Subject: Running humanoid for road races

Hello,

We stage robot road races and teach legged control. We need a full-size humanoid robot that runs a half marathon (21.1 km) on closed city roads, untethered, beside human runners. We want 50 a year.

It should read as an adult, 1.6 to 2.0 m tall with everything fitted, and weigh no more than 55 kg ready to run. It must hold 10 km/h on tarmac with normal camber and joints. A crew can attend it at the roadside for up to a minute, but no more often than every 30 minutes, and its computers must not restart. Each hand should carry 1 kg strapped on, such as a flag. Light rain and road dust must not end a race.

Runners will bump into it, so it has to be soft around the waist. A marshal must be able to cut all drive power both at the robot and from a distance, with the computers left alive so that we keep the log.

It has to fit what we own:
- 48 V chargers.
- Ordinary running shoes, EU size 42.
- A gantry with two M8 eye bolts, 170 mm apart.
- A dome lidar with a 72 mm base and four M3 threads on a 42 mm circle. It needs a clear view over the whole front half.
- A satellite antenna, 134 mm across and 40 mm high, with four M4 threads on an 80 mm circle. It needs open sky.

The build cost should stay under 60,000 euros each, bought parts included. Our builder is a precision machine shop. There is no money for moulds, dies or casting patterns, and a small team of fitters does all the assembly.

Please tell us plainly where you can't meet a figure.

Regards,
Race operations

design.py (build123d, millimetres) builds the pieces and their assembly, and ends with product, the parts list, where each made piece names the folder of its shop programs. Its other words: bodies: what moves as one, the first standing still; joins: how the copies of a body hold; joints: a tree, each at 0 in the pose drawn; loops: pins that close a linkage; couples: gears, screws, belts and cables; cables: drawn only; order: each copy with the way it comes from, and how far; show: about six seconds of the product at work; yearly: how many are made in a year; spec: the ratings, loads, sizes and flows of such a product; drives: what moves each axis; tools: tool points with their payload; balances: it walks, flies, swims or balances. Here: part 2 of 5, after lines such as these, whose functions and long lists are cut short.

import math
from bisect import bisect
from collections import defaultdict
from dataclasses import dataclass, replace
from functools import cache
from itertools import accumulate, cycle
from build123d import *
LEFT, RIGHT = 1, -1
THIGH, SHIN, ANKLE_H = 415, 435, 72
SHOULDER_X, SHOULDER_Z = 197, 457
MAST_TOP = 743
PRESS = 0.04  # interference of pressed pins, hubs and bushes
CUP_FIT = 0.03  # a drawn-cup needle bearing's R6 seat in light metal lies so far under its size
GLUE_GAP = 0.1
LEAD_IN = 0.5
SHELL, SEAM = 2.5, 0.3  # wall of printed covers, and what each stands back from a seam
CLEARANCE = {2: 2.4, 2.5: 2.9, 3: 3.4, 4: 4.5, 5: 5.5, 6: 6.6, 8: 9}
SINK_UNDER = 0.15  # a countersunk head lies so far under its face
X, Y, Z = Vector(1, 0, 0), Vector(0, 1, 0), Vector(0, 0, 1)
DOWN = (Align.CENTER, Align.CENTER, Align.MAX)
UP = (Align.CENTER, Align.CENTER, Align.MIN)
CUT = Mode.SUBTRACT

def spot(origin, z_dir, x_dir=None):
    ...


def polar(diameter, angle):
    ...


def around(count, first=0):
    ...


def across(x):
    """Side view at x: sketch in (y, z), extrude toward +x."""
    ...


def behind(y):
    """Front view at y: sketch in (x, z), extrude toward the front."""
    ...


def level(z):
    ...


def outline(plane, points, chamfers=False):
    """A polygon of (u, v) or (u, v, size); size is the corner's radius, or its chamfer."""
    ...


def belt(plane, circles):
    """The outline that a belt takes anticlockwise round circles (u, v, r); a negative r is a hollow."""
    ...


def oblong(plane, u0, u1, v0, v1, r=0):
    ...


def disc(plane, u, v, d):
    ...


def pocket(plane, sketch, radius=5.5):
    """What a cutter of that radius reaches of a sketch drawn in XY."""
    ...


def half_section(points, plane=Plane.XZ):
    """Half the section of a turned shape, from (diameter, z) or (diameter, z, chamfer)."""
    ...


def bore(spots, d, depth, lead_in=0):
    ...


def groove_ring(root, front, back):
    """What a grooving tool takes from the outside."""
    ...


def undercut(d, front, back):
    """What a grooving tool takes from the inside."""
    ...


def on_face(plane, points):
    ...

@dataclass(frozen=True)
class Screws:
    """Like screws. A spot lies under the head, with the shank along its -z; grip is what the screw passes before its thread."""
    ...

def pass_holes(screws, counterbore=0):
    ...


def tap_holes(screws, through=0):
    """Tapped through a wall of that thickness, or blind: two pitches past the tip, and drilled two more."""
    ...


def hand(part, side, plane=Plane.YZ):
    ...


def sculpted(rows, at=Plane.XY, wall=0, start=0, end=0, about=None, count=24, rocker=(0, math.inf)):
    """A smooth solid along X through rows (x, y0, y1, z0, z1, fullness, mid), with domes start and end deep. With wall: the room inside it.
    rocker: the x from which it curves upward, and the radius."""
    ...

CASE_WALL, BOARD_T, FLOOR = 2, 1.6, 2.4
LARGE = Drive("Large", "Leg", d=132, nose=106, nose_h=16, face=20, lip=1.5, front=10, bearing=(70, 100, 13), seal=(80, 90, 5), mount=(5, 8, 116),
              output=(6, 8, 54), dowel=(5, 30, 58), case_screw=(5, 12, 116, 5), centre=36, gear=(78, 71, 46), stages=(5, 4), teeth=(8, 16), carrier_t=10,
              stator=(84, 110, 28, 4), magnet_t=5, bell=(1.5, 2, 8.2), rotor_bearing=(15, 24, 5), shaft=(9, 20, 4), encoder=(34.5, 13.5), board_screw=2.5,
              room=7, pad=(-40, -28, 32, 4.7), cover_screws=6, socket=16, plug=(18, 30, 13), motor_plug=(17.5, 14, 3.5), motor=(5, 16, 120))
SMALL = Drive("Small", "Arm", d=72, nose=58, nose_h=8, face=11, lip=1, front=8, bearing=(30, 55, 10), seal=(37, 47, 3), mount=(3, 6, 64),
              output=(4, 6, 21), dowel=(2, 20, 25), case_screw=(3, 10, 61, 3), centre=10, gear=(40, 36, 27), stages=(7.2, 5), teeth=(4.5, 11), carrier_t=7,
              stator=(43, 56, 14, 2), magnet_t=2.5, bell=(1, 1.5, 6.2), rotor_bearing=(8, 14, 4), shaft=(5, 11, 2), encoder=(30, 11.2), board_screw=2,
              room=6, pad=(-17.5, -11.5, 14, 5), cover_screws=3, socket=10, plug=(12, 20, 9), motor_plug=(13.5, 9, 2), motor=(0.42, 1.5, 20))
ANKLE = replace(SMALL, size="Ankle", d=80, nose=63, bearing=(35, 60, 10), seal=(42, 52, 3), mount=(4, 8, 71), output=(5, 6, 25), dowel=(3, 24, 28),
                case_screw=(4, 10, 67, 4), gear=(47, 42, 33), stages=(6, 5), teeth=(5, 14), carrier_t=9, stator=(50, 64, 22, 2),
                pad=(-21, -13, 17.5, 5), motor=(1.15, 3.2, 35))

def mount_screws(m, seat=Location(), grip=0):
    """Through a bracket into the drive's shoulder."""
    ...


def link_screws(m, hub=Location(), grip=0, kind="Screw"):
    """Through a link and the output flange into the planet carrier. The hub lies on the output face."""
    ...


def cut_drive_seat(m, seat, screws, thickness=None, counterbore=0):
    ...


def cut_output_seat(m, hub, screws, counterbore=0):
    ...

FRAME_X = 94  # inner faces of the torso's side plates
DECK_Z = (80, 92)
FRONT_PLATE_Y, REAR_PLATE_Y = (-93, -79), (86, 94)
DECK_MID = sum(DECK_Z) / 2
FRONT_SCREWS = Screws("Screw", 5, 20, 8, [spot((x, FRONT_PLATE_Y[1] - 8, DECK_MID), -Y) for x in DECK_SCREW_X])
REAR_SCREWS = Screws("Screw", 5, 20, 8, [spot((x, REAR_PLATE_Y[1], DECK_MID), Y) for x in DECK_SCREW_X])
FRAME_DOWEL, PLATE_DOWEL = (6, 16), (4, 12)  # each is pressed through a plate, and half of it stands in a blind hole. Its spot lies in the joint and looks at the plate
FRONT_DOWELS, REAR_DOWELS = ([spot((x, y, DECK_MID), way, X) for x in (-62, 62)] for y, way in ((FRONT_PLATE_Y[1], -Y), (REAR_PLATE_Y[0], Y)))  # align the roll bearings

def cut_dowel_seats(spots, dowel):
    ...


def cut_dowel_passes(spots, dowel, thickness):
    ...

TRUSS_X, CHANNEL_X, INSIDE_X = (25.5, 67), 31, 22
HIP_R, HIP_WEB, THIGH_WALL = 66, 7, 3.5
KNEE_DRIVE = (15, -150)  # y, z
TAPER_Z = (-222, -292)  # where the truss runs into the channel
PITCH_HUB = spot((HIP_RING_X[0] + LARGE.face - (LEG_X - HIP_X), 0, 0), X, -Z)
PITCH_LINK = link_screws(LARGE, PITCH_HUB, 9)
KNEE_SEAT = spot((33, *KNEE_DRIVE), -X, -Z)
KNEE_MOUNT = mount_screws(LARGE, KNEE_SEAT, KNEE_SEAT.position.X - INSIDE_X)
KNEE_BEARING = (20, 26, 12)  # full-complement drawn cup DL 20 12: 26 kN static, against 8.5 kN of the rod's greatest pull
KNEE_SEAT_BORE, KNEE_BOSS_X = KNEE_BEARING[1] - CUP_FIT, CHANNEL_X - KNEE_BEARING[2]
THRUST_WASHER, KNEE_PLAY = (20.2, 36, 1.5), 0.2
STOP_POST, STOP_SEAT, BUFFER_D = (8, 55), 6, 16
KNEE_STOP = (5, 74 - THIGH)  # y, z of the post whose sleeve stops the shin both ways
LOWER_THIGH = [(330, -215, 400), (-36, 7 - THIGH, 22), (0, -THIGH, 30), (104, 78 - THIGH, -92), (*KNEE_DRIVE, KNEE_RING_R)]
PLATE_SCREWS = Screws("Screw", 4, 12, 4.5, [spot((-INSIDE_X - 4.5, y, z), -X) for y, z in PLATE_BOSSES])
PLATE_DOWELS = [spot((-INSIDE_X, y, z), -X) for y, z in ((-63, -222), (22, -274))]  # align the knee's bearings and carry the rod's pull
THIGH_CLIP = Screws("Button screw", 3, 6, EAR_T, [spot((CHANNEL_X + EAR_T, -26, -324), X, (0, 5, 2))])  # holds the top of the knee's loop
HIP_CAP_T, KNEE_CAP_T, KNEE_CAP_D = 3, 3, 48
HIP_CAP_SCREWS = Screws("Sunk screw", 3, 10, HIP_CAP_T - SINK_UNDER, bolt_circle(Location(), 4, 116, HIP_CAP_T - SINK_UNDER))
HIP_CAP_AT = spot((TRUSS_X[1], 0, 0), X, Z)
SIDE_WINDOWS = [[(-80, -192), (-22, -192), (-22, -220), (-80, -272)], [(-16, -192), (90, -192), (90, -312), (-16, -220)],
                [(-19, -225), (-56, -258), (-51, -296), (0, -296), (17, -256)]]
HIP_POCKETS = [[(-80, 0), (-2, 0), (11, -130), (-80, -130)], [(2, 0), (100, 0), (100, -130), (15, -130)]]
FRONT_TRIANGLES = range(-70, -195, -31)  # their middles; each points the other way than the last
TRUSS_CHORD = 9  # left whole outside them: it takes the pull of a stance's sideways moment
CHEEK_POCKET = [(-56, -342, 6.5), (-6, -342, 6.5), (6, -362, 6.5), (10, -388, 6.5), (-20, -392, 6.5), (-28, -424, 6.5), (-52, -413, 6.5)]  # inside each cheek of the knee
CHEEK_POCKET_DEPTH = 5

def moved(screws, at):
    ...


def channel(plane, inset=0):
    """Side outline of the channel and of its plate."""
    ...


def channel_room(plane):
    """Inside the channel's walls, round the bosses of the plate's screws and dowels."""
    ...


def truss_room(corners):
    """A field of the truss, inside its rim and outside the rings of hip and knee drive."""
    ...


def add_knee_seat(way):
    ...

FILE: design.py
@cache
def make_thigh(side=LEFT):
    inner, outer = TRUSS_X
    with BuildPart() as thigh:
        extrude(belt(across(inner), [(0, 0, HIP_R), *LOWER_THIGH]), outer - inner)
        chamfer(thigh.faces().sort_by(Axis.X)[-1].edges(), 3)
        extrude(outline(behind(100), [(outer + 1, TAPER_Z[0] + 2), (CHANNEL_X, TAPER_Z[1], 12), (CHANNEL_X, -500), (outer + 1, -500)]), 200, mode=CUT)
        extrude(channel(across(-INSIDE_X)), inner + INSIDE_X)
        extrude(channel_room(across(-INSIDE_X)), 2 * INSIDE_X, dir=X, mode=CUT)
        # The fork, open to the shin, and the window in which the knee rod shows
        extrude(outline(across(-INSIDE_X), [(-90, 48 - THIGH), (-10, 48 - THIGH), (-10, -322), (70, -322), (70, -470), (-90, -470)]), 2 * INSIDE_X, mode=CUT)
        extrude(belt(behind(-30), [(0, -338, 18), (-18, 47 - THIGH, 0), (18, 47 - THIGH, 0)]), 50, mode=CUT)
        # Hip
        head = disc(Plane.XY, 0, 0, 2 * HIP_R - 10)
        for angle in around(4, 45):
            head -= disc(Plane.XY, *polar(118, angle), 11)
        extrude(pocket(across(inner + HIP_WEB), head, 6.5), outer, mode=CUT)
        extrude(disc(across(inner), 0, 0, LARGE.seal[0] + 6), PITCH_HUB.position.X + PITCH_LINK.grip - inner)
        cut_output_seat(LARGE, PITCH_HUB, PITCH_LINK)
        tap_holes(moved(HIP_CAP_SCREWS, HIP_CAP_AT))
        extrude(oblong(behind(-50), 40, 55, -28, 24, 7), 40, mode=CUT)
        extrude(oblong(behind(-20), 40, 55, 34, 56, 7), 40, mode=CUT)
        # Knee drive
        bore([spot((outer, *KNEE_DRIVE), X)], LARGE.d + 2, outer - KNEE_SEAT.position.X)
        cut_drive_seat(LARGE, KNEE_SEAT, KNEE_MOUNT)
        # Truss
        for corners in HIP_POCKETS:
            extrude(pocket(across(inner + 4), truss_room(corners)), outer, mode=CUT)
        for corners in SIDE_WINDOWS:
            extrude(pocket(across(INSIDE_X), truss_room(corners)), outer, mode=CUT)
        for k, z in enumerate(FRONT_TRIANGLES):
            base, tip = (34, outer - TRUSS_CHORD + 2) if k % 2 else (outer - TRUSS_CHORD, 30)
            extrude(outline(behind(-46), [(base, z - 22, 3.3), (tip, z, 3.3), (base, z + 22, 3.3)]), 40, mode=CUT)
        extrude(outline(behind(-46), [(34, -203, 3.3), (outer - TRUSS_CHORD + 1, -221, 3.3), (34, -270, 3.3)]), 40, mode=CUT)
        extrude(outline(across(INSIDE_X), CHEEK_POCKET), CHEEK_POCKET_DEPTH, mode=CUT)
        add_knee_seat(1)
        tap_holes(PLATE_SCREWS)
        tap_holes(THIGH_CLIP, through=CHANNEL_X - INSIDE_X)
        cut_dowel_seats(PLATE_DOWELS, FRAME_DOWEL)
    return hand(thigh.part, side)


def make_thigh_plate(side=LEFT):
    thickness = CHANNEL_X - INSIDE_X
    with BuildPart() as plate:
        extrude(channel(across(-CHANNEL_X)), thickness)
        chamfer(plate.faces().sort_by(Axis.X)[0].edges(), 1.5)
        extrude(pocket(across(-INSIDE_X), (channel_room(Plane.XY) & oblong(Plane.XY, -90, 90, -338, 0)) - disc(Plane.XY, *KNEE_STOP, BUFFER_D + 2), 6), 2.5 - thickness, mode=CUT)
        for window in ([(-48, -206), (6, -206), (-2, -238), (-47, -236)], [(-46, -250), (-12, -252), (-18, -280), (-43, -276)]):
            extrude(outline(across(-CHANNEL_X), [(*c, 6.5) for c in window]), thickness, mode=CUT)
        extrude(outline(across(-INSIDE_X), CHEEK_POCKET), -CHEEK_POCKET_DEPTH, mode=CUT)
        add_knee_seat(-1)
        pass_holes(PLATE_SCREWS, counterbore=5)
        cut_dowel_passes(PLATE_DOWELS, FRAME_DOWEL, thickness)
    return hand(plate.part, side)


HIP_CAP = [(0, HIP_CAP_T), (126, HIP_CAP_T, 0.8), (126, 0), (106.8, 0), (106.8, -2, LEAD_IN), (102, -2), (102, 1.5), (0, 1.5)]
KNEE_CAP = [(0, KNEE_CAP_T), (KNEE_CAP_D, KNEE_CAP_T, 0.8), (KNEE_CAP_D, 0), (27, 0), (27, 1.2), (0, 1.2)]


def make_cap(section, screws):
    with BuildPart() as cap:
        revolve(half_section(section), Axis.Z)
        pass_holes(screws)
    return cap.part


KNEE_CRANK, CRANK_HUB_R, LEVER_ANGLE = 58, 43, 16  # the angle is the lever's lean from the shin's line
ROD_X, CRANK_X, CHEEK_X = (-8.5, 4.5), 5, (-16.5, -9)  # the crank's second cheek makes a fork of it
ROD_NECK, ROD_BELLY = 12, 16  # widths: it passes the knee's pin with its neck, and would buckle at 28 kN
ROD_PIN, ROD_BEARING = 14, (20, 12)  # needle bearing: outside, width
ROD_PIN_BORE = round(ROD_PIN - PRESS, 2)  # the needles run on the pins, so the holes carry the interference
ROD_EYE, ROD_EYE_BORE = 15, ROD_BEARING[0] - CUP_FIT
KNEE_ROD = math.hypot(KNEE_DRIVE[0], THIGH + KNEE_DRIVE[1])
LEVER = polar(2 * KNEE_CRANK, 90 + LEVER_ANGLE)  # y, z
KNEE_HUB = spot((KNEE_SEAT.position.X - LARGE.face, 0, 0), -X, (0, *LEVER))  # in the crank's frame
CRANK_T = KNEE_HUB.position.X - CRANK_X
KNEE_LINK = link_screws(LARGE, KNEE_HUB, CRANK_T - SINK_UNDER, "Sunk screw")


def make_knee_crank(side=LEFT):
    """z runs from the drive's output face toward the rod. The fork's bridge stands on the side to which the rod never swings."""
    tip, slot = (KNEE_HUB.position.X - x for x in CHEEK_X)
    eye, bridge = (KNEE_CRANK, 0, ROD_EYE), (KNEE_CRANK - 11, 24, 11)
    with BuildPart() as crank:
        extrude(belt(level(-LARGE.lip), [(0, 0, CRANK_HUB_R), eye, bridge]), CRANK_T + LARGE.lip)
        extrude(belt(level(CRANK_T), [bridge, eye]), tip - CRANK_T)
        extrude(oblong(level(CRANK_T), 0, 2 * KNEE_CRANK, -20, ROD_EYE + 0.5), slot - CRANK_T, mode=CUT)
        cut_output_seat(LARGE, Location(), link_screws(LARGE, Location(), KNEE_LINK.grip, KNEE_LINK.kind))
        bore([spot((KNEE_CRANK, 0, -LARGE.lip), -Z)], ROD_PIN_BORE, tip + LARGE.lip, LEAD_IN)
    return hand(crank.part, side, Plane.XZ)


def make_knee_rod():
    """From the lever's eye along x to the crank's."""
    eye, neck, belly, thickness = ROD_EYE, ROD_NECK / 2, ROD_BELLY / 2, ROD_X[1] - ROD_X[0]
    flank = lambda blend, station: [(station, -neck - blend, -blend), (KNEE_ROD - station, -neck - blend, -blend)]
    (near, far), (low, high) = flank(20, 25), flank(300, KNEE_CRANK)
    side = [near, low, (KNEE_ROD / 2, 200 - belly, 200), high, far]
    with BuildPart() as rod:
        extrude(belt(Plane.XY, [(0, 0, eye), *side, (KNEE_ROD, 0, eye), *((u, -v, r) for u, v, r in side[::-1])]), thickness)
        bore(on_face(level(thickness), [(0, 0), (KNEE_ROD, 0)]), ROD_EYE_BORE, thickness, LEAD_IN)
    return rod.part


ROD_PIN_HEAD, ROD_PIN_HOLLOW, ROD_CLIP = 18, 5, (12, 23, 1.3)  # the clip's groove, outside, thickness
ROD_PIN_GRIP = KNEE_HUB.position.X + LARGE.lip - CHEEK_X[0]  # over either fork; the pin is pressed in up to its head
ROD_PIN_GROOVE = (ROD_CLIP[0], -ROD_PIN_GRIP - 0.05, -ROD_PIN_GRIP - 0.1 - ROD_CLIP[2])
ROD_PIN_SECTION = [(ROD_PIN_HOLLOW, 2, 0.3), (ROD_PIN_HEAD, 2, LEAD_IN), (ROD_PIN_HEAD, 0), (ROD_PIN, 0), (ROD_PIN, -ROD_PIN_GRIP - 3.5, LEAD_IN),
                   (ROD_PIN_HOLLOW, -ROD_PIN_GRIP - 3.5, 0.3)]
THRUST_X = KNEE_BOSS_X - KNEE_PLAY - THRUST_WASHER[2]  # seats of the knee's washers
KNEE_PIN_D, KNEE_PIN_SEAT, KNEE_COLLAR = KNEE_BEARING[0], KNEE_BEARING[0] + 1, (25, 2)  # the needles' tracks pass the shin's bore freely
KNEE_PIN_BORE, KNEE_PIN_HOLLOW = round(KNEE_PIN_SEAT - PRESS, 2), 12
KNEE_PIN_SECTION = [(KNEE_PIN_HOLLOW, CHANNEL_X + 1, LEAD_IN), (KNEE_PIN_D, CHANNEL_X + 1, LEAD_IN), (KNEE_PIN_D, THRUST_X - 0.2), (KNEE_PIN_SEAT, THRUST_X - 0.2, 0.3),
                    (KNEE_PIN_SEAT, KNEE_COLLAR[1] - THRUST_X), (KNEE_COLLAR[0], KNEE_COLLAR[1] - THRUST_X), (KNEE_COLLAR[0], 0.2 - THRUST_X, 0.3),
                    (KNEE_PIN_D, 0.2 - THRUST_X), (KNEE_PIN_D, -CHANNEL_X - 1, LEAD_IN), (KNEE_PIN_HOLLOW, -CHANNEL_X - 1, LEAD_IN)]


def make_rod_pin():
    with BuildPart() as pin:
        revolve(half_section(ROD_PIN_SECTION), Axis.Z)
        add(groove_ring(*ROD_PIN_GROOVE), mode=CUT)
    return pin.part


def make_knee_pad():
    """Foam on the cover of a knee drive, clear of plug and clips. The cover's face is z = 0."""
    with BuildPart() as pad:
        extrude(disc(Plane.XY, 0, 0, 120), -20)
        extrude(oblong(Plane.XY, 14, 70, -70, 70), -20, mode=CUT)
    return pad.part


def make_turned(section):
    with BuildPart() as part:
        revolve(half_section(section), Axis.Z)
    return part.part


# ---------------------------------------------------------------- Shin, ankle and foot
# The shin's origin is the knee, the foot's the point where the ankle's axes cross.

HEAD_X, BEAM_X, FORK_X = 21, 15, (19, 28)
PIN_RECESS = 2.5  # for the rod pin's head
LEVER_X = (PIN_RECESS - HEAD_X, PIN_RECESS - HEAD_X + ROD_PIN_GRIP)  # under the rod pin's head, and under its clip
# The two lobes that meet the buffer just beyond the knee's range: y, z and radius. Even with the buffer crushed flat, the rod stays clear of pin and post
STRAIGHT_STOP, FOLDED_STOP = (-7.5, 62, 9), (23.6, -62, 12)
ANKLE_DRIVE_Y, ANKLE_DRIVE_Z = -12, {1: -84, -1: -170}  # the upper drive works the outer rod, the lower the inner
ANKLE_RING_R, ANKLE_WALL_X = ANKLE.d / 2 + 4.5, (28, 33)
ANKLE_SEAT = {way: spot((way * ANKLE_WALL_X[0], ANKLE_DRIVE_Y, z), X * way, -Y) for way, z in ANKLE_DRIVE_Z.items()}
ANKLE_MOUNT = {way: mount_screws(ANKLE, seat, ANKLE_WALL_X[1] - ANKLE_WALL_X[0]) for way, seat in ANKLE_SEAT.items()}
ANKLE_CRANK, ANKLE_CRANK_T = 50, 9
ANKLE_LINK = link_screws(ANKLE, Location(), 4.5)
BUSH = (10, 12, 9, 18)  # bore, outside, length, flange
BALL_D, BALL_W, HEEL_BALL_X = 18, 20, 26
CRANK_BALL_X = ANKLE_WALL_X[0] + ANKLE.face + ANKLE_CRANK_T + BALL_W / 2
ANKLE_ROD = {way: math.hypot(CRANK_BALL_X - HEEL_BALL_X, ANKLE_DRIVE_Y, SHIN + z) for way, z in ANKLE_DRIVE_Z.items()}
CRANK_SCREW = Screws("Button screw", 8, 30, BALL_W, [Pos(ANKLE_CRANK, 0, ANKLE_CRANK_T + BALL_W)])


@cache
def make_shin(side=LEFT):
    upper, lower = ((ANKLE_DRIVE_Y, z, ANKLE_RING_R) for z in ANKLE_DRIVE_Z.values())
    flank = [(HEAD_X, 70), (HEAD_X, -220), (BEAM_X, -252, 60), (BEAM_X, 84 - SHIN, 40), (FORK_X[1], 46 - SHIN, 30), (FORK_X[1], -SHIN - 20)]
    waist, calf = sum(ANKLE_DRIVE_Z.values()) / 2, ANKLE_DRIVE_Z[-1] - 26
    with BuildPart() as shin:
        extrude(belt(across(-FORK_X[1]), [(0, 0, 22), STRAIGHT_STOP, (*LEVER, ROD_EYE), upper, lower, (-240, -345, -220), (0, -SHIN, 16),
                                          (75, -252, -60), lower, FOLDED_STOP]), 2 * FORK_X[1])
        extrude(outline(behind(60), [*flank, *((-x, *rest) for x, *rest in flank[::-1])]), 120, mode=Mode.INTERSECT)
        for way, seat in ANKLE_SEAT.items():
            extrude(disc(across(way * HEAD_X), ANKLE_DRIVE_Y, ANKLE_DRIVE_Z[way], 2 * ANKLE_RING_R - 1), way * (ANKLE_WALL_X[1] - HEAD_X))
        for way, seat in ANKLE_SEAT.items():
            bore([seat], ANKLE.d + 1, ANKLE_WALL_X[0] + HEAD_X)
            cut_drive_seat(ANKLE, seat, ANKLE_MOUNT[way])
            extrude(oblong(behind(-38), -11, 11, ANKLE_DRIVE_Z[way] - 22, ANKLE_DRIVE_Z[way] + 22, 8), 30, mode=CUT)
            bore([spot((way * FORK_X[1], 0, -SHIN), X * way)], BUSH[1], FORK_X[1] - FORK_X[0])
        extrude(oblong(behind(60), ROD_X[0] - 0.5, ROD_X[1] + 0.5, -27, 80, 6.5), 120, mode=CUT)  # slot of the knee rod
        extrude(oblong(behind(60), -FORK_X[0], FORK_X[0], -SHIN - 40, 44 - SHIN, 9), 120, mode=CUT)
        extrude(oblong(behind(60), 3 - BEAM_X, BEAM_X - 3, 52 - SHIN, calf, 8.5), 73, mode=CUT)  # the beam is open behind
        for bottom, depth in ((-284, 21), (-256, 29), (-220, 39)):
            extrude(oblong(behind(0), 3 - BEAM_X, BEAM_X - 3, bottom, calf, 8.5), depth, mode=CUT)
        for wall, bottom, top in ((5, waist - 22, waist + 22), (9, ANKLE_DRIVE_Z[1] + 22, -31)):  # and so is the head
            extrude(oblong(behind(60), wall - HEAD_X, HEAD_X - wall, bottom, top, 8.5), 89, mode=CUT)
        extrude(disc(across(-HEAD_X), -30, -12, 16), 2 * HEAD_X, mode=CUT)
        bore([spot((way * HEAD_X, 0, 0), X * way) for way in (1, -1)], THRUST_WASHER[1] + 1, HEAD_X - THRUST_X)
        bore([spot((-THRUST_X, 0, 0), -X)], KNEE_COLLAR[0] + 2, KNEE_COLLAR[1])
        bore([spot((KNEE_COLLAR[1] - THRUST_X, 0, 0), -X)], KNEE_PIN_BORE, 2 * THRUST_X, LEAD_IN)
        bore([spot((-HEAD_X, *LEVER), -X)], ROD_PIN_HEAD + 1, PIN_RECESS)
        bore([spot((LEVER_X[0], *LEVER), -X)], ROD_PIN_BORE, ROD_PIN_GRIP, LEAD_IN)
        extrude(oblong(across(LEVER_X[1]), -60, 60, 24, 80), HEAD_X, mode=CUT)
        for y, z in ((-12, -32), (ANKLE_DRIVE_Y - 32, waist), (ANKLE_DRIVE_Y + 32, waist)):
            extrude(disc(across(-ANKLE_WALL_X[1]), y, z, 12), 2 * ANKLE_WALL_X[1], mode=CUT)
    return hand(shin.part, side)


def make_ankle_crank():
    with BuildPart() as crank:
        extrude(belt(level(-ANKLE.lip), [(0, 0, 23.5), (ANKLE_CRANK, 0, 9)]), ANKLE_CRANK_T + ANKLE.lip)
        cut_output_seat(ANKLE, Location(), ANKLE_LINK, counterbore=ANKLE_CRANK_T - ANKLE_LINK.grip)
        tap_holes(CRANK_SCREW, through=ANKLE_CRANK_T + ANKLE.lip)
    return crank.part


CROSS_ARM, CROSS_T = FORK_X[0] - 1, 18
CROSS_SCREWS = Screws("Screw", 8, 13, 0, [spot((*polar(2 * CROSS_ARM, a), 0), (*polar(2, a), 0)) for a in around(4)])


def make_cross():
    half = CROSS_T / 2
    quarter = [(CROSS_ARM, -half, 1), (CROSS_ARM, half, 1), (half, half, 4.5)]
    with BuildPart() as cross:
        extrude(outline(level(-half), [(*tuple(Vector(u, v).rotate(Axis.Z, a))[:2], r) for a in around(4) for u, v, r in quarter]), CROSS_T)
        tap_holes(CROSS_SCREWS, through=CROSS_ARM)
    return cross.part


def make_shoulder_screw():
    """ISO 7379, 10 x 10; z = 0 is the end of the shoulder."""
    with BuildPart() as screw:
        revolve(half_section([(0, 17.2), (16, 17.2, 0.8), (16, 10.2), (9.96, 10.2), (9.96, 0), (8, 0), (8, -13, 0.8), (0, -13)]), Axis.Z)
        with BuildSketch(level(17.2)):
            RegularPolygon(2.5, 6, major_radius=False)
        extrude(amount=-4, mode=CUT)
    return screw.part


CROSS_PLAY = 0.05  # at each bush
BUSH_SECTION = [(BUSH[0], CROSS_PLAY), (BUSH[3], CROSS_PLAY), (BUSH[3], 1), (BUSH[1] + PRESS, 1), (BUSH[1] + PRESS, 1 + BUSH[2], 0.6), (BUSH[0], 1 + BUSH[2])]
INSOLE, FOOT_PLATE_T, SPINE_Z, LUG_X, HEEL_SHAFT_D = -42, 6, -25, 12, 14
FOOTPRINT = [(0, 44, 23), (0, -104, 30)]
RIB_END = (-108, 3)  # y and height at which the rib of the forefoot ends, under the ball of the foot
FORM_SCREWS = Screws("Sunk screw", 4, 12, FOOT_PLATE_T - SINK_UNDER, [spot((x, y, INSOLE + SINK_UNDER), -Z) for x, y in ((-19, -70), (19, -70), (0, -120))])
HEEL_FACE = HEEL_BALL_X - BALL_W / 2  # each ball is clamped on a face of the shaft, as it is on its crank, so that its spacer takes the bending
HEEL_SCREWS = replace(CRANK_SCREW, spots=[spot((0, 0, way * (HEEL_FACE + BALL_W)), Z * way) for way in (1, -1)])
HEEL_THREAD, HEEL_CORE = 13, 6.8
HEEL_SHAFT_SECTION = [(8, HEEL_FACE), (HEEL_SHAFT_D + 3, HEEL_FACE, 1), (HEEL_SHAFT_D + 3, LUG_X), (HEEL_SHAFT_D + PRESS, LUG_X), (HEEL_SHAFT_D + PRESS, -HEEL_FACE, 0.3),
                      (8, -HEEL_FACE), (8, HEEL_THREAD - HEEL_FACE), (HEEL_CORE, HEEL_THREAD - HEEL_FACE), (HEEL_CORE, HEEL_FACE - HEEL_THREAD), (8, HEEL_FACE - HEEL_THREAD)]


def make_foot_plate():
    top, (near, far), (toe, rib) = INSOLE + FOOT_PLATE_T, FORK_X, RIB_END
    with BuildPart() as foot:
        extrude(belt(level(INSOLE), FOOTPRINT), FOOT_PLATE_T)
        extrude(outline(across(-LUG_X), [(-near, INSOLE), (-near, 13, 2), (-far, 13, 2), (-far, -19, 8), (toe, top + rib), (toe, INSOLE)]), 2 * LUG_X)
        extrude(outline(across(-LUG_X), [(near, top), (ANKLE_CRANK + 12, top), (ANKLE_CRANK + 12, 13, 8), (ANKLE_CRANK - 11, 13, 3),
                                         (ANKLE_CRANK - 11, -20, 5.4), (far, -20, 5.4), (far, 13, 2), (near, 13, 2)]), 2 * LUG_X)
        extrude(oblong(across(-LUG_X), -near, near, top, SPINE_Z), 2 * LUG_X)
        bore([spot((0, -far, 0), -Y)], BUSH[1], 2 * far)
        bore([spot((0, 64, 0), Y)], 17, 28)  # way of the rear shoulder screw
        bore([spot((LUG_X, ANKLE_CRANK, 0), X)], HEEL_SHAFT_D, 2 * LUG_X, LEAD_IN)
        pass_holes(FORM_SCREWS)
    return foot.part


def make_ball():
    """Of a rod end with wide swing; its bore lies along z."""
    # Drawn in one with its two spacers
    with BuildPart() as ball:
        Sphere(BALL_D / 2)
        revolve(half_section([(0, -BALL_W / 2), (14, -BALL_W / 2), (10, 2.5 - BALL_W / 2), (10, BALL_W / 2 - 2.5), (14, BALL_W / 2), (0, BALL_W / 2)]), Axis.Z)
        Cylinder(4, BALL_W, mode=CUT)
    return ball.part


ROD_END_SHANK, SLEEVE_FROM, SLEEVE_L, TUBE_SEAT, ANKLE_TUBE = 36, 22, 42, 22, (8, 11)


def make_rod_end():
    """The eye lies across z, the M8 shank runs along +x."""
    with BuildPart() as end:
        Cylinder(12.5, 7)
        extrude(disc(across(11), 0, 0, 8), ROD_END_SHANK - 11)
        Sphere(BALL_D / 2 + 0.02, mode=CUT)
    return end.part


SLEEVE_SECTION = [(8, 0), (14, 0, LEAD_IN), (14, SLEEVE_L, LEAD_IN), (ANKLE_TUBE[1] + GLUE_GAP, SLEEVE_L, 0.3),
                  (ANKLE_TUBE[1] + GLUE_GAP, SLEEVE_L - TUBE_SEAT), (8, SLEEVE_L - TUBE_SEAT)]
TUBE_FROM = SLEEVE_FROM + SLEEVE_L - TUBE_SEAT

# Running shoe, size 42. The rocker sole's rows run from heel to toe, the knitted upper's from the sole to the tip of the tongue
SHOE = Plane((0, 0, 0), x_dir=-Y, z_dir=Z)
SOLE_ROWS = [(-96, -43, 43, -72, 18, 3.6, -46), (-10, -46, 46, -ANKLE_H, 12, 4, -52), (50, -48, 48, -ANKLE_H, 2, 4, -56), (186, -49, 49, -ANKLE_H, 0, 4, -56)]
LAST = Plane((0, 0, 0), x_dir=Z, z_dir=Y)
UPPER_ROWS = [(-50, -43, 43, -178, 84, 3, -78), (-36, -43, 43, -179, 85, 3, -72), (-25, -41, 41, -168, 85, 2.8, -45), (-14, -39, 39, -132, 84, 2.7, -15),
              (0, -39, 39, -94, 83, 2.7, 0), (16, -37, 37, -72, 82, 2.8, 0), (36, -35, 35, -62, 83, 3, -6), (60, -33, 33, -65, 86, 3.2, -12)]
WELT = [(110, -6), (74, -9, 40), (40, -18, 80), (-24, -35, 160), (-105, -42, 240), (-200, -31)]  # y, z of the line between sole and upper
COLLAR = [(110, 28), (73, 24, 6), (61, -8.5, 8), (-15, -8.5, 8), (-40, 50, 16), (-80, 58), (-80, 80), (110, 80)]  # heel tab, the dip under the ankle's screws, tongue
UPPER_T = 2


@cache
def shoe_room(wall):
    return sculpted(UPPER_ROWS, LAST, wall)


def make_sole():
    with BuildPart() as sole:
        add(sculpted(SOLE_ROWS, SHOE, start=44, end=70, count=36, rocker=(50, 460)))
        extrude(outline(across(-70), [*WELT, (-200, 20), (110, 20)]), 140, mode=CUT)
        extrude(belt(level(INSOLE), [(0, 44, 30), (0, -104, 38), (0, -144, 29)]), 60, mode=CUT)
    return sole.part


def make_shoe_upper():
    with BuildPart() as upper:
        add(shoe_room(0))
        add(shoe_room(UPPER_T), mode=CUT)
        extrude(outline(across(-70), [*WELT, (-200, -90), (110, -90)]), 140, mode=CUT)
        extrude(outline(across(-70), COLLAR), 140, mode=CUT)
    return upper.part


def make_shoe_form():
    """Fills the forefoot; a shell that is open behind"""
    top = INSOLE + FOOT_PLATE_T
    with BuildPart(mode=Mode.PRIVATE) as room:
        add(shoe_room(UPPER_T + 0.5 + SHELL))
        extrude(oblong(level(top + SHELL), -60, 60, -190, 0), 80, mode=Mode.INTERSECT)
        for at in FORM_SCREWS.spots:
            extrude(disc(level(top), at.position.X, at.position.Y, 11), 12, mode=CUT)
    with BuildPart() as form:
        add(shoe_room(UPPER_T + 0.5))
        extrude(outline(across(-70), [(-46, top), (-46, -4), (-78, 22), (-152, 22), (-152, top)]), 140, mode=Mode.INTERSECT)
        add(room.part, mode=CUT)
        extrude(oblong(level(top), -LUG_X - 0.5, LUG_X + 0.5, RIB_END[0] - 1, 0), 16, mode=CUT)
        bore([at * Pos(0, 0, -FORM_SCREWS.grip) for at in FORM_SCREWS.spots], 5, 10)
    return form.part


# ---------------------------------------------------------------- Torso
# Drawn in the pelvis's frame. The frame under the covers, and all that it carries

SIDE_T, MAIN_Y, TOP_Z = 6, (-28, -20), (496, 504)
SIDE_X = FRAME_X + SIDE_T
BOX_X, BOX_Z, BOX_BACK, BOX_T = 65, (196, 420), 100, 2  # outside of the battery box
BAR_Y, BAR_T = (76, BOX_BACK), 12
BAR_Z = (BOX_Z[0] - BAR_T / 2, BOX_Z[1] + BAR_T / 2)
BOX_MID = sum(BOX_Z) / 2
SHOULDER_SEAT = spot((FRAME_X, 0, SHOULDER_Z), X, -Z)
SHOULDER_MOUNT = mount_screws(SMALL, SHOULDER_SEAT, 5)
MAIN_MID, TOP_MID = sum(MAIN_Y) / 2, sum(TOP_Z) / 2


def side_screws(points, d=5):
    return Screws("Screw", d, 16, SIDE_T, [spot((way * SIDE_X, y, z), X * way) for way in (1, -1) for y, z in points])


SIDE_DECK = side_screws([(y, DECK_MID) for y in (-62, 0, 62)])
SIDE_MAIN = side_screws([(MAIN_MID, z) for z in (130, 270, 400)], 4)
SIDE_TOP = side_screws([(y, TOP_MID) for y in (-74, -18, 18, 50)], 4)
SIDE_BARS = side_screws([(86, z) for z in BAR_Z])
SIDE_DOWELS = {plate: [spot((way * FRAME_X, y, z), X * way, line) for way in (1, -1) for y, z in points] for plate, line, points in (
    ("deck", Y, [(y, DECK_MID) for y in (-31, 31)]), ("main", Z, [(MAIN_MID, z) for z in (155, 300)]), ("top", Y, [(y, TOP_MID) for y in (-48, 34)]))}
LEFT_DOWELS = [at for spots in SIDE_DOWELS.values() for at in spots if at.position.X > 0]
LIFTING_THREADS = Screws("Screw", 8, 13, 0, [Pos(x, -33, TOP_Z[1]) for x in (-85, 85)])  # for the gantry's two eye bolts, which come out for a run
BOX_SCREWS = Screws("Button screw", 4, 8, BOX_T, [spot((x, MAIN_Y[1] + BOX_T, z), Y) for x in (-46, 46) for z in (BOX_Z[0] + 20, BOX_Z[1] - 20)])
BAR_SCREWS = Screws("Button screw", 4, 8, BOX_T, [Pos(x, 0, BAR_T / 2 + BOX_T) for x in (-28, 28)])  # in the bar's frame
BAR_AT = [Pos(0, sum(BAR_Y) / 2, BAR_Z[0]), Pos(0, sum(BAR_Y) / 2, BAR_Z[1]) * Rot(0, 180, 0)]
LID_Y = (104.5, 110.5)
LID_SCREWS = Screws("Screw", 5, 20, LID_Y[1] - BOX_BACK, [spot((0, LID_Y[1], z), Y) for z in BAR_Z])

# Units that are screwed down by a flange: where each stands, its width, length and height, and its screws' pitch
FLANGE_T, SOCKET_Z = 2, 279
UNITS = {
    "Perception computer": (spot((0, MAIN_Y[0], 358), -Y, X), (132, 108, 62), (146, 88)),
    "Motion computer": (spot((0, MAIN_Y[0], 208), -Y, X), (132, 92, 42), (146, 72)),
    "Battery socket": (spot((0, MAIN_Y[0], SOCKET_Z), -Y, X), (44, 22, 14), (56, 0)),
    "Inertial unit": (Pos(0, -54, DECK_Z[1]) * Rot(0, 0, 90), (26, 34, 20), (36, 0)),
    "Contactor": (Pos(-54, -54, DECK_Z[1]), (40, 40, 52), (52, 0)),
    "Auxiliary battery": (Pos(54, -54, DECK_Z[1]), (44, 44, 62), (54, 0)),
    "Converter": (spot((FRAME_X, 26, 335), -X, Z), (96, 62, 22), (108, 0)),
    "Radio stop": (spot((-FRAME_X, 26, 335), X, Z), (96, 62, 18), (108, 0)),
    "Braking resistor": (spot((FRAME_X, 66, 158), -X, Z), (50, 16, 16), (60, 0)),
    "Depth camera": (spot((0, -80, TOP_Z[0]), -Z, X), (124, 26, 29), (134, 0)),
}
VENT = (30, 226)  # y, z of the fans
FAN_SCREWS = Screws("Screw", 3, 25, 20, [spot((FRAME_X - 20, VENT[0] + dy, VENT[1] + dz), -X) for dy, dz in ((-16, -16), (16, 16))])
POWER_BOARD, STANDOFF_H = (176, 102), 8
POWER_BOARD_AT = Pos(0, 33, DECK_Z[1] + STANDOFF_H)
POWER_HOLES = [(way * x, y) for way in (1, -1) for x, y in ((83, -45), (83, 45), (42, 45), (31, -12))]
POWER_TERMINAL = (54, -8)  # minus, and plus opposite: clear of the edge, so that their current spreads all round
FUSE_X, FUSE_ROWS, FUSE_PEG = 35.4, (1, 12, 23, 34), 2.4  # the holders of the legs' fuses each stand on a peg
POWER_SCREWS = Screws("Screw", 3, 16, STANDOFF_H + BOARD_T, [POWER_BOARD_AT * Pos(x, y, BOARD_T) for x, y in POWER_HOLES])
MAST_FOOT_T = 10
MAST_FOOT_SCREWS = Screws("Screw", 5, 16, MAST_FOOT_T, [Pos(x, y, TOP_Z[1] + MAST_FOOT_T) for x in (-53, 53) for y in (-50, 48)])

# Covers
TORSO_X, TORSO_BACK, SEAM_Z = 110, 104, 300
TORSO_ROWS = [(94, -114, 26), (150, -130, 34), (400, -130, 34), (450, -116, 24), (490, -100, 12), (507, -94, 9)]  # z, front, chamfer of the front corners
COVER_BOSS = TORSO_X - SIDE_X
HALVES = {"front": -1, "rear": 1}
COVER_SCREWS = {(tier, half): Screws("Button screw", 4, 16, COVER_BOSS, [spot((TORSO_X, 62 * way, z), X) for z in heights])
                for tier, heights in (("Lower", (120, 280)), ("Upper", (320, 384))) for half, way in HALVES.items()}
BEZEL_T, BEZEL_FOOT, BEZEL_BORE = 5, COVER_BOSS + SEAM, 71  # the bore stands 1.5 off the corners of the shoulder's bracket
BEZEL_AT = spot((SIDE_X + BEZEL_FOOT, 0, SHOULDER_Z), X, Y)
BEZEL_SCREWS = Screws("Sunk screw", 4, 20, BEZEL_T + BEZEL_FOOT - SINK_UNDER, [Pos(x, 0, BEZEL_T - SINK_UNDER) for x in (-41, 41)])
STOP_AT = spot((0, TORSO_BACK, 468), Y)
GRILLE = (36, 158, 292)  # half width, bottom, top

GRILLE_SCREWS = Screws("Button screw", 3, 8, 2.5, [spot((0, TORSO_ROWS[1][1] - 2.5, z), -Y) for z in (GRILLE[1] + 7, GRILLE[2] - 7)])


def mirrored(at, side):
    """The spot as it lies on that side of the robot."""
    plane, flip = Plane(at), lambda v: Vector(side * v.X, v.Y, v.Z)
    return spot(flip(plane.origin), flip(plane.z_dir), flip(plane.x_dir))


def both_sides(screws):
    return Screws(screws.kind, screws.d, screws.length, screws.grip, [mirrored(at, side) for side in (LEFT, RIGHT) for at in screws.spots])


def unit_screws(name, at=None):
    place, _, (along, apart) = UNITS[name]
    points = [(x, y) for x in (-along / 2, along / 2) for y in sorted({-apart / 2, apart / 2})]
    return Screws("Screw", 3, 8, FLANGE_T, [(at or place) * Pos(x, y, FLANGE_T) for x, y in points])


def make_unit(name, fins=0):
    _, (width, length, height), (along, _) = UNITS[name]
    with BuildPart() as unit:
        extrude(oblong(Plane.XY, -along / 2 - 4, along / 2 + 4, -length / 2, length / 2, 3), FLANGE_T)
        extrude(oblong(Plane.XY, -width / 2, width / 2, -length / 2, length / 2, 4), height)
        if fins:
            with Locations((0, 0, height)), GridLocations(0, length / (fins + 1), 1, fins):
                Box(width, length / (2 * fins), height / 3, align=DOWN, mode=CUT)
        if name == "Battery socket":
            extrude(oblong(Plane.XY, -18, 18, -8, 8, 3), -22)
        pass_holes(unit_screws(name, Location()))
    return unit.part


def make_deck():
    bottom, top = DECK_Z
    with BuildPart() as deck:
        extrude(oblong(level(bottom), -FRAME_X, FRAME_X, FRONT_PLATE_Y[1], REAR_PLATE_Y[0], 2), top - bottom)
        extrude(oblong(level(top), -25, 25, 6, 77, 8), bottom - top, mode=CUT)  # the legs' plugs hang in this window
        for way in (1, -1):
            extrude(oblong(level(bottom), *sorted((way * 37, way * 78)), -24, 67, 8), 9, mode=CUT)  # closed above, against splashes
            extrude(oblong(level(bottom), *sorted((way * 33, way * 74)), -60, -29, 8), 9, mode=CUT)
        extrude(oblong(level(bottom), -31, 31, -29, 1, 8), 9, mode=CUT)
        for screws in (FRONT_SCREWS, REAR_SCREWS, SIDE_DECK):
            tap_holes(screws)
        cut_dowel_seats(FRONT_DOWELS + REAR_DOWELS, FRAME_DOWEL)
        cut_dowel_seats(SIDE_DOWELS["deck"], PLATE_DOWEL)
        for screws in (POWER_SCREWS, *map(unit_screws, ("Inertial unit", "Contactor", "Auxiliary battery"))):
            tap_holes(screws)
    return deck.part


def make_deck_seal():
    """A rubber sheet under the deck's middle window. It is slit to every hole, and goes round the legs' laid cables."""
    with BuildPart() as seal:
        extrude(oblong(level(DECK_Z[0]), -35, 35, 2, 85, 4), -2)
        for x, y, d in ((8, 67.7, 12), (8, 55, 10.6), (18, 41.2, 15)):
            for way in (1, -1):
                extrude(disc(level(DECK_Z[0]), way * x, y, d), -2, mode=CUT)
    return seal.part


def make_side_plate(side=LEFT):
    windows = [(-56, -34, 100, 256), (-56, -34, 264, 414), (-66, -46, 424, 486), (-14, 56, 100, 200), (56, 88, 202, 270),
               (-14, 4, 208, 282), (11, 50, 256, 273), (-14, 54, 290, 380), (70, 88, 280, 414), (-14, 62, 393, 420), (48, 72, 430, 468)]  # y from and to, z from and to
    with BuildPart() as plate:
        extrude(outline(across(FRAME_X), [(-72, DECK_Z[0], 5), (72, DECK_Z[0], 5), (94, 176, 30), (94, 440, 20), (60, TOP_Z[1], 5), (-82, TOP_Z[1], 5), (-72, 420, 60)]), SIDE_T)
        for window in windows:
            extrude(oblong(across(FRAME_X), *window, 6.5), SIDE_T, mode=CUT)
        bore([spot((SIDE_X, *VENT), X)], 38, SIDE_T)
        cut_drive_seat(SMALL, SHOULDER_SEAT, SHOULDER_MOUNT, SIDE_T, counterbore=1)
        for screws in (SIDE_DECK, SIDE_MAIN, SIDE_TOP, SIDE_BARS):
            pass_holes(screws)
        cut_dowel_passes(LEFT_DOWELS, PLATE_DOWEL, SIDE_T)
        for screws in (FAN_SCREWS, unit_screws("Converter"), unit_screws("Braking resistor"), moved(BEZEL_SCREWS, BEZEL_AT), *COVER_SCREWS.values()):
            tap_holes(screws, through=SIDE_T)
    return hand(plate.part, side)


def make_main_plate():
    front, back = MAIN_Y
    with BuildPart() as plate:
        extrude(oblong(behind(back), -FRAME_X, FRAME_X, 116, BOX_Z[1] - 10, 2), back - front)
        for half, bottom, top in ((66, 124, 206), (66, 226, 262), (19, 270, 288), (66, 296, 390)):
            extrude(oblong(behind(back), -half, half, bottom, top, 3.5 if half < 20 else 8), back - front, mode=CUT)
        for way in (1, -1):
            for inner, outer, bottom, top in ((72, 88, 180, 236), (72, 88, 322, 392), (35, 72, 269, 289)):
                extrude(oblong(behind(back), *sorted((way * inner, way * outer)), bottom, top, 6.5), back - front, mode=CUT)
        tap_holes(SIDE_MAIN)
        cut_dowel_seats(SIDE_DOWELS["main"], PLATE_DOWEL)
        for screws in (BOX_SCREWS, *map(unit_screws, ("Perception computer", "Motion computer", "Battery socket"))):
            tap_holes(screws, through=back - front)
    return plate.part


def make_top_plate():
    bottom, top = TOP_Z
    with BuildPart() as plate:
        extrude(oblong(level(bottom), -FRAME_X, FRAME_X, -88, 58, 8), top - bottom)
        extrude(oblong(level(bottom), -26, 26, -38, 44, 8), top - bottom, mode=CUT)
        for way in (1, -1):
            extrude(oblong(level(bottom), *sorted((way * 32, way * 76)), -40, 38, 8), top - bottom, mode=CUT)
        extrude(oblong(level(bottom), -44, 44, -80, -46, 8), top - bottom, mode=CUT)
        tap_holes(SIDE_TOP)
        cut_dowel_seats(SIDE_DOWELS["top"], PLATE_DOWEL)
        tap_holes(LIFTING_THREADS, through=top - bottom)
        tap_holes(MAST_FOOT_SCREWS, through=top - bottom)
        tap_holes(unit_screws("Depth camera"), through=top - bottom)
    return plate.part


def make_back_bar():
    half = (BAR_Y[1] - BAR_Y[0]) / 2
    with BuildPart() as bar:
        extrude(oblong(level(-BAR_T / 2), -FRAME_X, FRAME_X, -half, half, 4), BAR_T)
        for x in (-55, 55):
            extrude(oblong(level(-BAR_T / 2), x - 19, x + 19, -8, 8, 6.5), BAR_T, mode=CUT)
        tap_holes(BAR_SCREWS, through=BAR_T)
        for screws in (SIDE_BARS, LID_SCREWS):
            tap_holes(moved(screws, BAR_AT[0].inverse()))
    return bar.part


BOX_RADIUS, BOX_RELIEF = 2, 5
BOX_OPENINGS = [(-20, 20, 269, 289, 3), (-36, 36, 212, 258, 10), (-36, 36, 300, 404, 10)]  # in the base: x from and to, z from and to, corner radius
BOX_END_WINDOW = (-36, 36, 4, 66, 10)  # in x and y, between the battery's rails
BOX_WINDOWS = [(4, 80, z, z + 80, 10) for z in (BOX_MID - 88, BOX_MID + 8)]  # in y and z


def make_battery_box():
    """A base with four flaps, bent from one sheet."""
    front, (bottom, top) = MAIN_Y[1], BOX_Z
    outer, inner = BOX_RADIUS + BOX_T, BOX_RADIUS
    u_section = lambda a, b: [(a, BOX_BACK), (a, front, outer), (b, front, outer), (b, BOX_BACK), (b - BOX_T, BOX_BACK),
                              (b - BOX_T, front + BOX_T, inner), (a + BOX_T, front + BOX_T, inner), (a + BOX_T, BOX_BACK)]
    with BuildPart() as box:
        extrude(outline(level(bottom + BOX_RELIEF), u_section(-BOX_X, BOX_X)), top - bottom - 2 * BOX_RELIEF)
        extrude(outline(across(BOX_RELIEF - BOX_X), [(v, u, *r) for u, v, *r in u_section(bottom, top)]), 2 * (BOX_X - BOX_RELIEF))
        for opening in BOX_OPENINGS:
            extrude(oblong(behind(front + BOX_T), *opening), BOX_T, mode=CUT)
        extrude(oblong(level(bottom), *BOX_END_WINDOW), top - bottom, mode=CUT)
        for window in BOX_WINDOWS:
            extrude(oblong(across(-BOX_X), *window), 2 * BOX_X, mode=CUT)
        pass_holes(BOX_SCREWS)
        for at in BAR_AT:
            pass_holes(moved(BAR_SCREWS, at))
    return box.part


def make_battery():
    """Slides in on its rails and mates with the socket; the lid is its handle."""
    side, bottom, top, front = BOX_X - BOX_T - 0.3, BOX_Z[0] + BOX_T + 0.2, BOX_Z[1] - BOX_T - 0.2, MAIN_Y[1] + 6
    with BuildPart() as pack:
        extrude(oblong(behind(LID_Y[0]), -side, side, bottom + 3, top - 3, 6), LID_Y[0] - front)
        for x in (-48, 48):
            extrude(oblong(behind(LID_Y[0]), x - 6, x + 6, bottom, top), LID_Y[0] - front - 4)
        extrude(oblong(behind(LID_Y[1]), -68, 68, BAR_Z[0] - 10, BAR_Z[1] + 10, 10), LID_Y[1] - LID_Y[0])
        for z in BAR_Z:
            extrude(disc(behind(LID_Y[0]), 0, z, 11), LID_Y[0] - BOX_BACK)
        extrude(oblong(behind(LID_Y[1]), -40, 40, 350, 378, 10), 20, mode=CUT)  # finger grip
        extrude(oblong(behind(front + 8.5), -18.5, 18.5, SOCKET_Z - 8.5, SOCKET_Z + 8.5, 3), 8.5, mode=CUT)
        pass_holes(LID_SCREWS)
    return pack.part


def make_thumb_screw():
    """DIN 653, M5 x 20."""
    return make_turned([(0, 4), (20, 4, 0.4), (20, 0), (5, 0), (5, -20, 0.5), (0, -20)])


def make_fan():
    with BuildPart() as fan:
        extrude(oblong(Plane.XY, -20, 20, -20, 20, 3), 20)
        Cylinder(18.5, 20, align=UP, mode=CUT)
        Cylinder(10, 18, align=UP)
        with PolarLocations(14, 4):
            Box(11, 2, 3, align=UP)
        bore(on_face(level(20), [(x, y) for x in (-16, 16) for y in (-16, 16)]), CLEARANCE[3], 20)
    return fan.part


def make_power_board():
    with BuildPart() as board:
        with BuildSketch():
            Rectangle(*POWER_BOARD)
            with Locations(*POWER_HOLES):
                Circle(1.6, mode=CUT)
            with Locations(*((x, y) for x in (-FUSE_X, FUSE_X) for y in FUSE_ROWS)):
                Circle(FUSE_PEG / 2, mode=CUT)
        extrude(amount=BOARD_T)
    return board.part


STOP_SECTION = [(0, 20), (24, 20, 2), (30, 15), (30, 11), (14, 11), (14, 5), (23, 5, 1), (23, 0), (16, 0), (16, -26), (0, -26)]


def torso_body(wall):
    half, back = TORSO_X - wall, TORSO_BACK - wall
    sections = []
    for z, front, corner in TORSO_ROWS:
        z += {TORSO_ROWS[0][0]: -wall, TORSO_ROWS[-1][0]: -wall}.get(z, 0)
        flank = [(half - corner, front + wall, 14 - wall), (half, front + wall + corner, 14 - wall), (half, back, 14 - wall)]
        sections.append(outline(level(z), [*flank, *((-x, y, r) for x, y, r in flank[::-1])]).outer_wire())
    return Solid.make_loft(sections, ruled=True)


ARM_CABLE = (0, 399)  # y, z of its grommet, which lies in the seam, so that either cover comes off the harness
COVER_GROMMET, ARM_GROMMET = (6, 12, 16, SHELL), (6, 25, 30, 4.5)  # bore, hole, flange, groove; both are slit, and go round the laid cable
VENT_SLOTS = [(-32, -5), (5, 35), (40, 70)]
FILTER_T = 5
FILTERS = {  # width and height of each mat, and the covers and places where it is glued behind the slots
    "Vent filter": ((34, 40), [("Lower", half, spot((side * (TORSO_X - SHELL), y, VENT[1]), X * -side, Y))
                               for side in (1, -1) for half, y in (("front", -18.5), ("rear", 20), ("rear", 55))]),
    "Chest filter": ((72, 108), [("Lower", "front", spot((0, TORSO_ROWS[1][1] + SHELL, sum(GRILLE[1:]) / 2), Y, X))]),
    "Computer filter": ((64, 88), [("Upper", "front", spot((0, TORSO_ROWS[1][1] + SHELL, 352), Y, X))]),
    "Back filter": ((56, 48), [("Upper", "rear", spot((x, TORSO_BACK - SHELL, 470), -Y, X)) for x in (-54, 54)]),
}


def make_torso_cover(tier, half):
    """One of four. Each slides off fore or aft, with arms and mast in place."""
    bottom, top = (TORSO_ROWS[0][0], SEAM_Z - SEAM) if tier == "Lower" else (SEAM_Z + SEAM, TORSO_ROWS[-1][0])
    screws, way = both_sides(COVER_SCREWS[tier, half]), HALVES[half]
    with BuildPart() as cover:
        add(torso_body(0))
        add(torso_body(SHELL), mode=CUT)
        with Locations(*(at * Pos(0, 0, -COVER_BOSS) for at in screws.spots)):
            Cylinder(5, COVER_BOSS - 1, align=UP)
        pass_holes(screws)
        extrude(oblong(behind(TORSO_BACK), -BOX_X, BOX_X, BAR_Z[0] - 7, BAR_Z[1] + 7, 6), 5, mode=CUT)  # battery
        if tier == "Lower":
            with Locations(*(at * Pos(0, 0, -GRILLE_SCREWS.grip) for at in GRILLE_SCREWS.spots)):
                Cylinder(4.5, 8, align=DOWN)
            bore([at * Pos(0, 0, -GRILLE_SCREWS.grip) for at in GRILLE_SCREWS.spots], 4, 8)
            extrude(oblong(behind(-120), 6 - GRILLE[0], GRILLE[0] - 6, GRILLE[1] + 14, GRILLE[2] - 14, 6), 20, mode=CUT)
            for z in (VENT[1] - 12, VENT[1], VENT[1] + 12):
                for slot in VENT_SLOTS:
                    extrude(oblong(across(-TORSO_X), *slot, z - 2.5, z + 2.5, 2), 2 * TORSO_X, mode=CUT)
                for side in (1, -1):  # a hood over each row
                    extrude(outline(behind(72), [(side * (TORSO_X - 1), z + 3), (side * (TORSO_X + 5), z + 3),
                                                 (side * (TORSO_X + 5), z + 4), (side * (TORSO_X - 1), z + 8)]), 106)
        else:
            extrude(disc(across(-TORSO_X), 0, SHOULDER_Z, 92), 2 * TORSO_X, mode=CUT)
            extrude(disc(across(-TORSO_X), *ARM_CABLE, COVER_GROMMET[1]), 2 * TORSO_X, mode=CUT)
            bore([at * Pos(0, 0, 5) for at in LIFTING_THREADS.spots], 22, 5)
            for x in range(-24, 25, 8):  # air for the perception computer, behind the bib
                for z in (314, 354):
                    extrude(oblong(behind(-120), x - 2, x + 2, z, z + 36, 1.5), 20, mode=CUT)
            for z in range(454, 485, 10):  # and its way out at the top of the back, each row under a hood
                for x in (-80, 28):
                    extrude(oblong(behind(TORSO_BACK), x, x + 52, z - 2.5, z + 2.5, 2), 5, mode=CUT)
                    extrude(outline(across(x - 2), [(TORSO_BACK - 1, z + 3), (TORSO_BACK + 5, z + 3), (TORSO_BACK + 5, z + 4), (TORSO_BACK - 1, z + 7)]), 56)
            extrude(oblong(behind(-85), -60, 60, 467, 489, 4), 40, mode=CUT)  # camera
            extrude(oblong(level(500), -63, 63, -61, 57, 10), 10, mode=CUT)  # mast
            bore([STOP_AT], 16.4, SHELL)
        extrude(oblong(level(bottom), -150, 150, *sorted((way * SEAM, way * 150))), top - bottom, mode=Mode.INTERSECT)
    return cover.part


def make_filter(name):
    (width, height), _ = FILTERS[name]
    with BuildPart() as mat:
        extrude(oblong(Plane.XY, -width / 2, width / 2, -height / 2, height / 2, 3), FILTER_T)
    return mat.part


def make_grommet(inside, hole, flange, groove):
    """The wall's outer face is z = 0."""
    t = 1.5
    return make_turned([(inside, t, 0.5), (flange, t, 0.5), (flange, 0), (hole, 0), (hole, -groove), (hole + t, -groove), (hole - 1, -groove - t), (inside, -groove - t, 0.5)])


def make_bezel():
    """Stands on the side plate; the covers slide in under its rim."""
    with BuildPart() as bezel:
        revolve(half_section([(BEZEL_BORE, 0), (98, 0), (98, BEZEL_T, 2), (BEZEL_BORE, BEZEL_T)]), Axis.Z)
        with Locations(*((at.position.X, 0, 0) for at in BEZEL_SCREWS.spots)):
            Cylinder(4.5, BEZEL_FOOT, align=DOWN)
        pass_holes(BEZEL_SCREWS)
    return bezel.part


def make_grille():
    half, bottom, top = GRILLE
    face, row = behind(TORSO_ROWS[1][1]), (top - bottom - 32) / 3
    with BuildPart() as grille:
        extrude(oblong(face, -half, half, bottom, top, 8), GRILLE_SCREWS.grip)
        for x in range(-24, 25, 8):
            for z in (bottom + 18 + k * row for k in range(3)):
                extrude(oblong(face, x - 1.75, x + 1.75, z, z + row - 4, 1.5), GRILLE_SCREWS.grip, mode=CUT)
        pass_holes(GRILLE_SCREWS)
    return grille.part


# Air cushion, its strap and the runner's bib
CUSHION_R = 39
CUSHION_PATH = [(96, -152, 412), (94, -163, 350), (82, -174, 282), (62, -188, 212), (58, -192, 160), (82, -180, 114), (126, -138, 98),
                (152, -50, 112), (152, 50, 146), (132, 122, 158), (70, 145, 139)]
STRAP_Z, STRAP_W, STRAP_T = 164, 25, 1.5
BIB_ARC, BIB_HALF = [(-111, 466), (-184, 436), (-213, 318)], (70, 104)


def make_cushion():
    points = [Vector(p) for p in CUSHION_PATH]
    path = Edge.make_spline([*points, *(Vector(-p.X, p.Y, p.Z) for p in points[::-1])])
    with BuildPart() as cushion:
        sweep(disc(Plane(path @ 0, z_dir=path % 0), 0, 0, 2 * CUSHION_R), path)
        for end, way in ((0, -1), (1, 1)):
            with Locations(spot(path @ end, (path % end) * way)):
                add(Solid.revolve(outline(Plane.XZ, [(0, -8), (CUSHION_R - 1, -8), (CUSHION_R - 1, 14, 40), (12, 52, 14), (0, 52)]), 360, Axis.Z))
    return cushion.part


def make_strap():
    x, y, _ = CUSHION_PATH[4]
    loop = lambda r: belt(level(STRAP_Z), [(-x, y, r), (x, y, r)])
    front = y - CUSHION_R - STRAP_T
    with BuildPart() as strap:
        extrude(loop(CUSHION_R + STRAP_T) - loop(CUSHION_R), STRAP_W)
        extrude(outline(behind(front), [(-22, STRAP_Z + STRAP_W), (-2, STRAP_Z - 44), (22, STRAP_Z - 36), (4, STRAP_Z + STRAP_W)]), STRAP_T)
    return strap.part


def make_bib():
    top, bottom = BIB_ARC[0][1], BIB_ARC[2][1]
    with BuildPart() as bib:
        with BuildSketch(across(-BIB_HALF[1])):
            with BuildLine():
                ThreePointArc(*BIB_ARC)
            trace(line_width=0.8)
        extrude(amount=2 * BIB_HALF[1])
        (low, y_low, _), (high, y_high, _) = TORSO_ROWS[3:5]
        y_top = y_low + (y_high - y_low) * (top - low) / (high - low)
        extrude(outline(across(-BIB_HALF[0]), [(y_low, low), (y_top, top), (y_top - 2, top + 0.4), (y_low - 0.8, low)]), 2 * BIB_HALF[0])  # adhesive hem
        extrude(outline(behind(-100), [(-BIB_HALF[1], bottom + 2, 6), (BIB_HALF[1], bottom + 2, 6), (BIB_HALF[1], top - 50, 40), (BIB_HALF[0], top + 8),
                                       (-BIB_HALF[0], top + 8), (-BIB_HALF[1], top - 50, 40)]), 130, mode=Mode.INTERSECT)
    return bib.part


# ---------------------------------------------------------------- Mast

NECK_Z = (TOP_Z[1] + MAST_FOOT_T, 570)
MAST_PLATE_T, RISER_H, ANTENNA_H = 5, 36, 40
RISER_Z = NECK_Z[1] + MAST_PLATE_T
LIDAR_Z, ROOF_Z = RISER_Z + RISER_H, MAST_TOP - ANTENNA_H - MAST_PLATE_T
POSTS = [(*polar(116, a),) for a in (38, 90, 142)]
NECK_SCREWS = Screws("Screw", 4, 75, RISER_Z - TOP_Z[1] - 5, [spot((*polar(64, a), TOP_Z[1] + 5), -Z) for a in around(4, 45)])
LIDAR_SCREWS = Screws("Screw", 3, 10, 4, [spot((*polar(42, a), LIDAR_Z - 4), -Z) for a in around(4)])
POST_SCREWS = [Screws("Sunk screw", 4, 12, MAST_PLATE_T - SINK_UNDER, [spot((x, y, z), way) for x, y in POSTS])
               for z, way in ((NECK_Z[1] + SINK_UNDER, -Z), (ROOF_Z + MAST_PLATE_T - SINK_UNDER, Z))]
ANTENNA_SCREWS = Screws("Button screw", 4, 12, MAST_PLATE_T, [spot((*polar(80, a), ROOF_Z), -Z) for a in around(4, 45)])  # in the antenna's frame
ANTENNA_AT = Pos(0, 67, 0)  # half its width behind the lidar's middle, so that the front half looks up past it
NECK_SECTION = [(54, NECK_Z[0]), (76, NECK_Z[0], LEAD_IN), (76, NECK_Z[0] + 14), (88, NECK_Z[1] - 8), (88, NECK_Z[1], LEAD_IN), (82, NECK_Z[1]), (82, NECK_Z[1] - 8),
                (71, NECK_Z[0] + 14), (71, NECK_Z[0] + 3), (54, NECK_Z[0] + 3)]
RISER_SECTION = [(54, RISER_Z), (76, RISER_Z, LEAD_IN), (76, LIDAR_Z, 1), (24, LIDAR_Z), (24, LIDAR_Z - 4), (54, LIDAR_Z - 4)]
RISER_RECESS = (70, LIDAR_Z - 4, RISER_Z + 14)  # diameter, from and to
POST_SECTION = [(0, RISER_Z), (10, RISER_Z, LEAD_IN), (10, ROOF_Z, LEAD_IN), (0, ROOF_Z)]


def make_mast_foot():
    with BuildPart() as foot:
        extrude(oblong(level(TOP_Z[1]), -62, 62, -60, 56, 9), MAST_FOOT_T)
        chamfer(foot.faces().sort_by(Axis.Z)[-1].edges(), 2)
        bore([Pos(0, 0, NECK_Z[0])], 52, MAST_FOOT_T)
        hollow = oblong(Plane.XY, -59, 59, -57, 53)
        for at in MAST_FOOT_SCREWS.spots:
            hollow -= disc(Plane.XY, at.position.X, at.position.Y, 14)
        extrude(pocket(level(TOP_Z[1]), hollow, 6.5) - disc(level(TOP_Z[1]), 0, 0, 76), 7, mode=CUT)
        pass_holes(MAST_FOOT_SCREWS)
        pass_holes(NECK_SCREWS, counterbore=5)
    return foot.part


def make_neck():
    with BuildPart() as neck:
        revolve(half_section(NECK_SECTION), Axis.Z)
        bore(NECK_SCREWS.spots, 6, NECK_SCREWS.grip)
    return neck.part


def make_mast_deck():
    with BuildPart() as deck:
        extrude(belt(level(NECK_Z[1]), [(0, -6, 50), *((x, y, 9) for x, y in POSTS)]), MAST_PLATE_T)
        bore([Pos(0, 0, RISER_Z)], 44, MAST_PLATE_T)
        pass_holes(NECK_SCREWS)
        pass_holes(POST_SCREWS[0])
    return deck.part


def make_riser():
    with BuildPart() as riser:
        revolve(half_section(RISER_SECTION), Axis.Z)
        undercut(*RISER_RECESS)
        tap_holes(NECK_SCREWS)
        pass_holes(LIDAR_SCREWS)
        bore([spot((0, 38, RISER_Z + 22), Y)], 10, 12)  # way of the antenna's lead
    return riser.part


def make_post():
    with BuildPart() as post:
        revolve(half_section(POST_SECTION), Axis.Z)
        for screws in POST_SCREWS:
            tap_holes(moved(screws, Pos(*POSTS[0]).inverse()))
    return post.part


def make_mast_roof():
    with BuildPart() as roof:
        extrude(disc(level(ROOF_Z), 0, ANTENNA_AT.position.Y, 134), MAST_PLATE_T)
        bore([ANTENNA_AT * Pos(x, y, ROOF_Z + MAST_PLATE_T) for x, y in ((-40, 0), (40, 0), (0, 29))], 34, MAST_PLATE_T)
        bore([Pos(0, 44, ROOF_Z + MAST_PLATE_T)], 10, MAST_PLATE_T)
        pass_holes(POST_SCREWS[1])
        pass_holes(moved(ANTENNA_SCREWS, ANTENNA_AT))
    return roof.part


LIDAR_BASE_H = 36


def make_lidar_base():
    with BuildPart() as base:
        revolve(half_section([(0, LIDAR_Z), (72, LIDAR_Z), (72, LIDAR_Z + LIDAR_BASE_H, 5), (0, LIDAR_Z + LIDAR_BASE_H)]), Axis.Z)
        with Locations((0, 0, LIDAR_Z + 5)), PolarLocations(36, 20):
            Box(8, 3.5, 22, align=UP, mode=CUT)
        tap_holes(LIDAR_SCREWS, through=8)
    return base.part


def make_lidar_dome():
    z = LIDAR_Z + LIDAR_BASE_H
    with BuildPart() as dome:
        revolve(outline(Plane.XZ, [(0, z), (27, z), (27, z + 46, 24), (0, z + 46)]), Axis.Z)
    return dome.part


def make_antenna():
    bottom = ROOF_Z + MAST_PLATE_T
    with BuildPart() as antenna:
        revolve(outline(Plane.XZ, [(0, bottom), (65, bottom), (67, MAST_TOP, 4), (0, MAST_TOP)]), Axis.Z)
        tap_holes(ANTENNA_SCREWS, through=9)
    return antenna.part
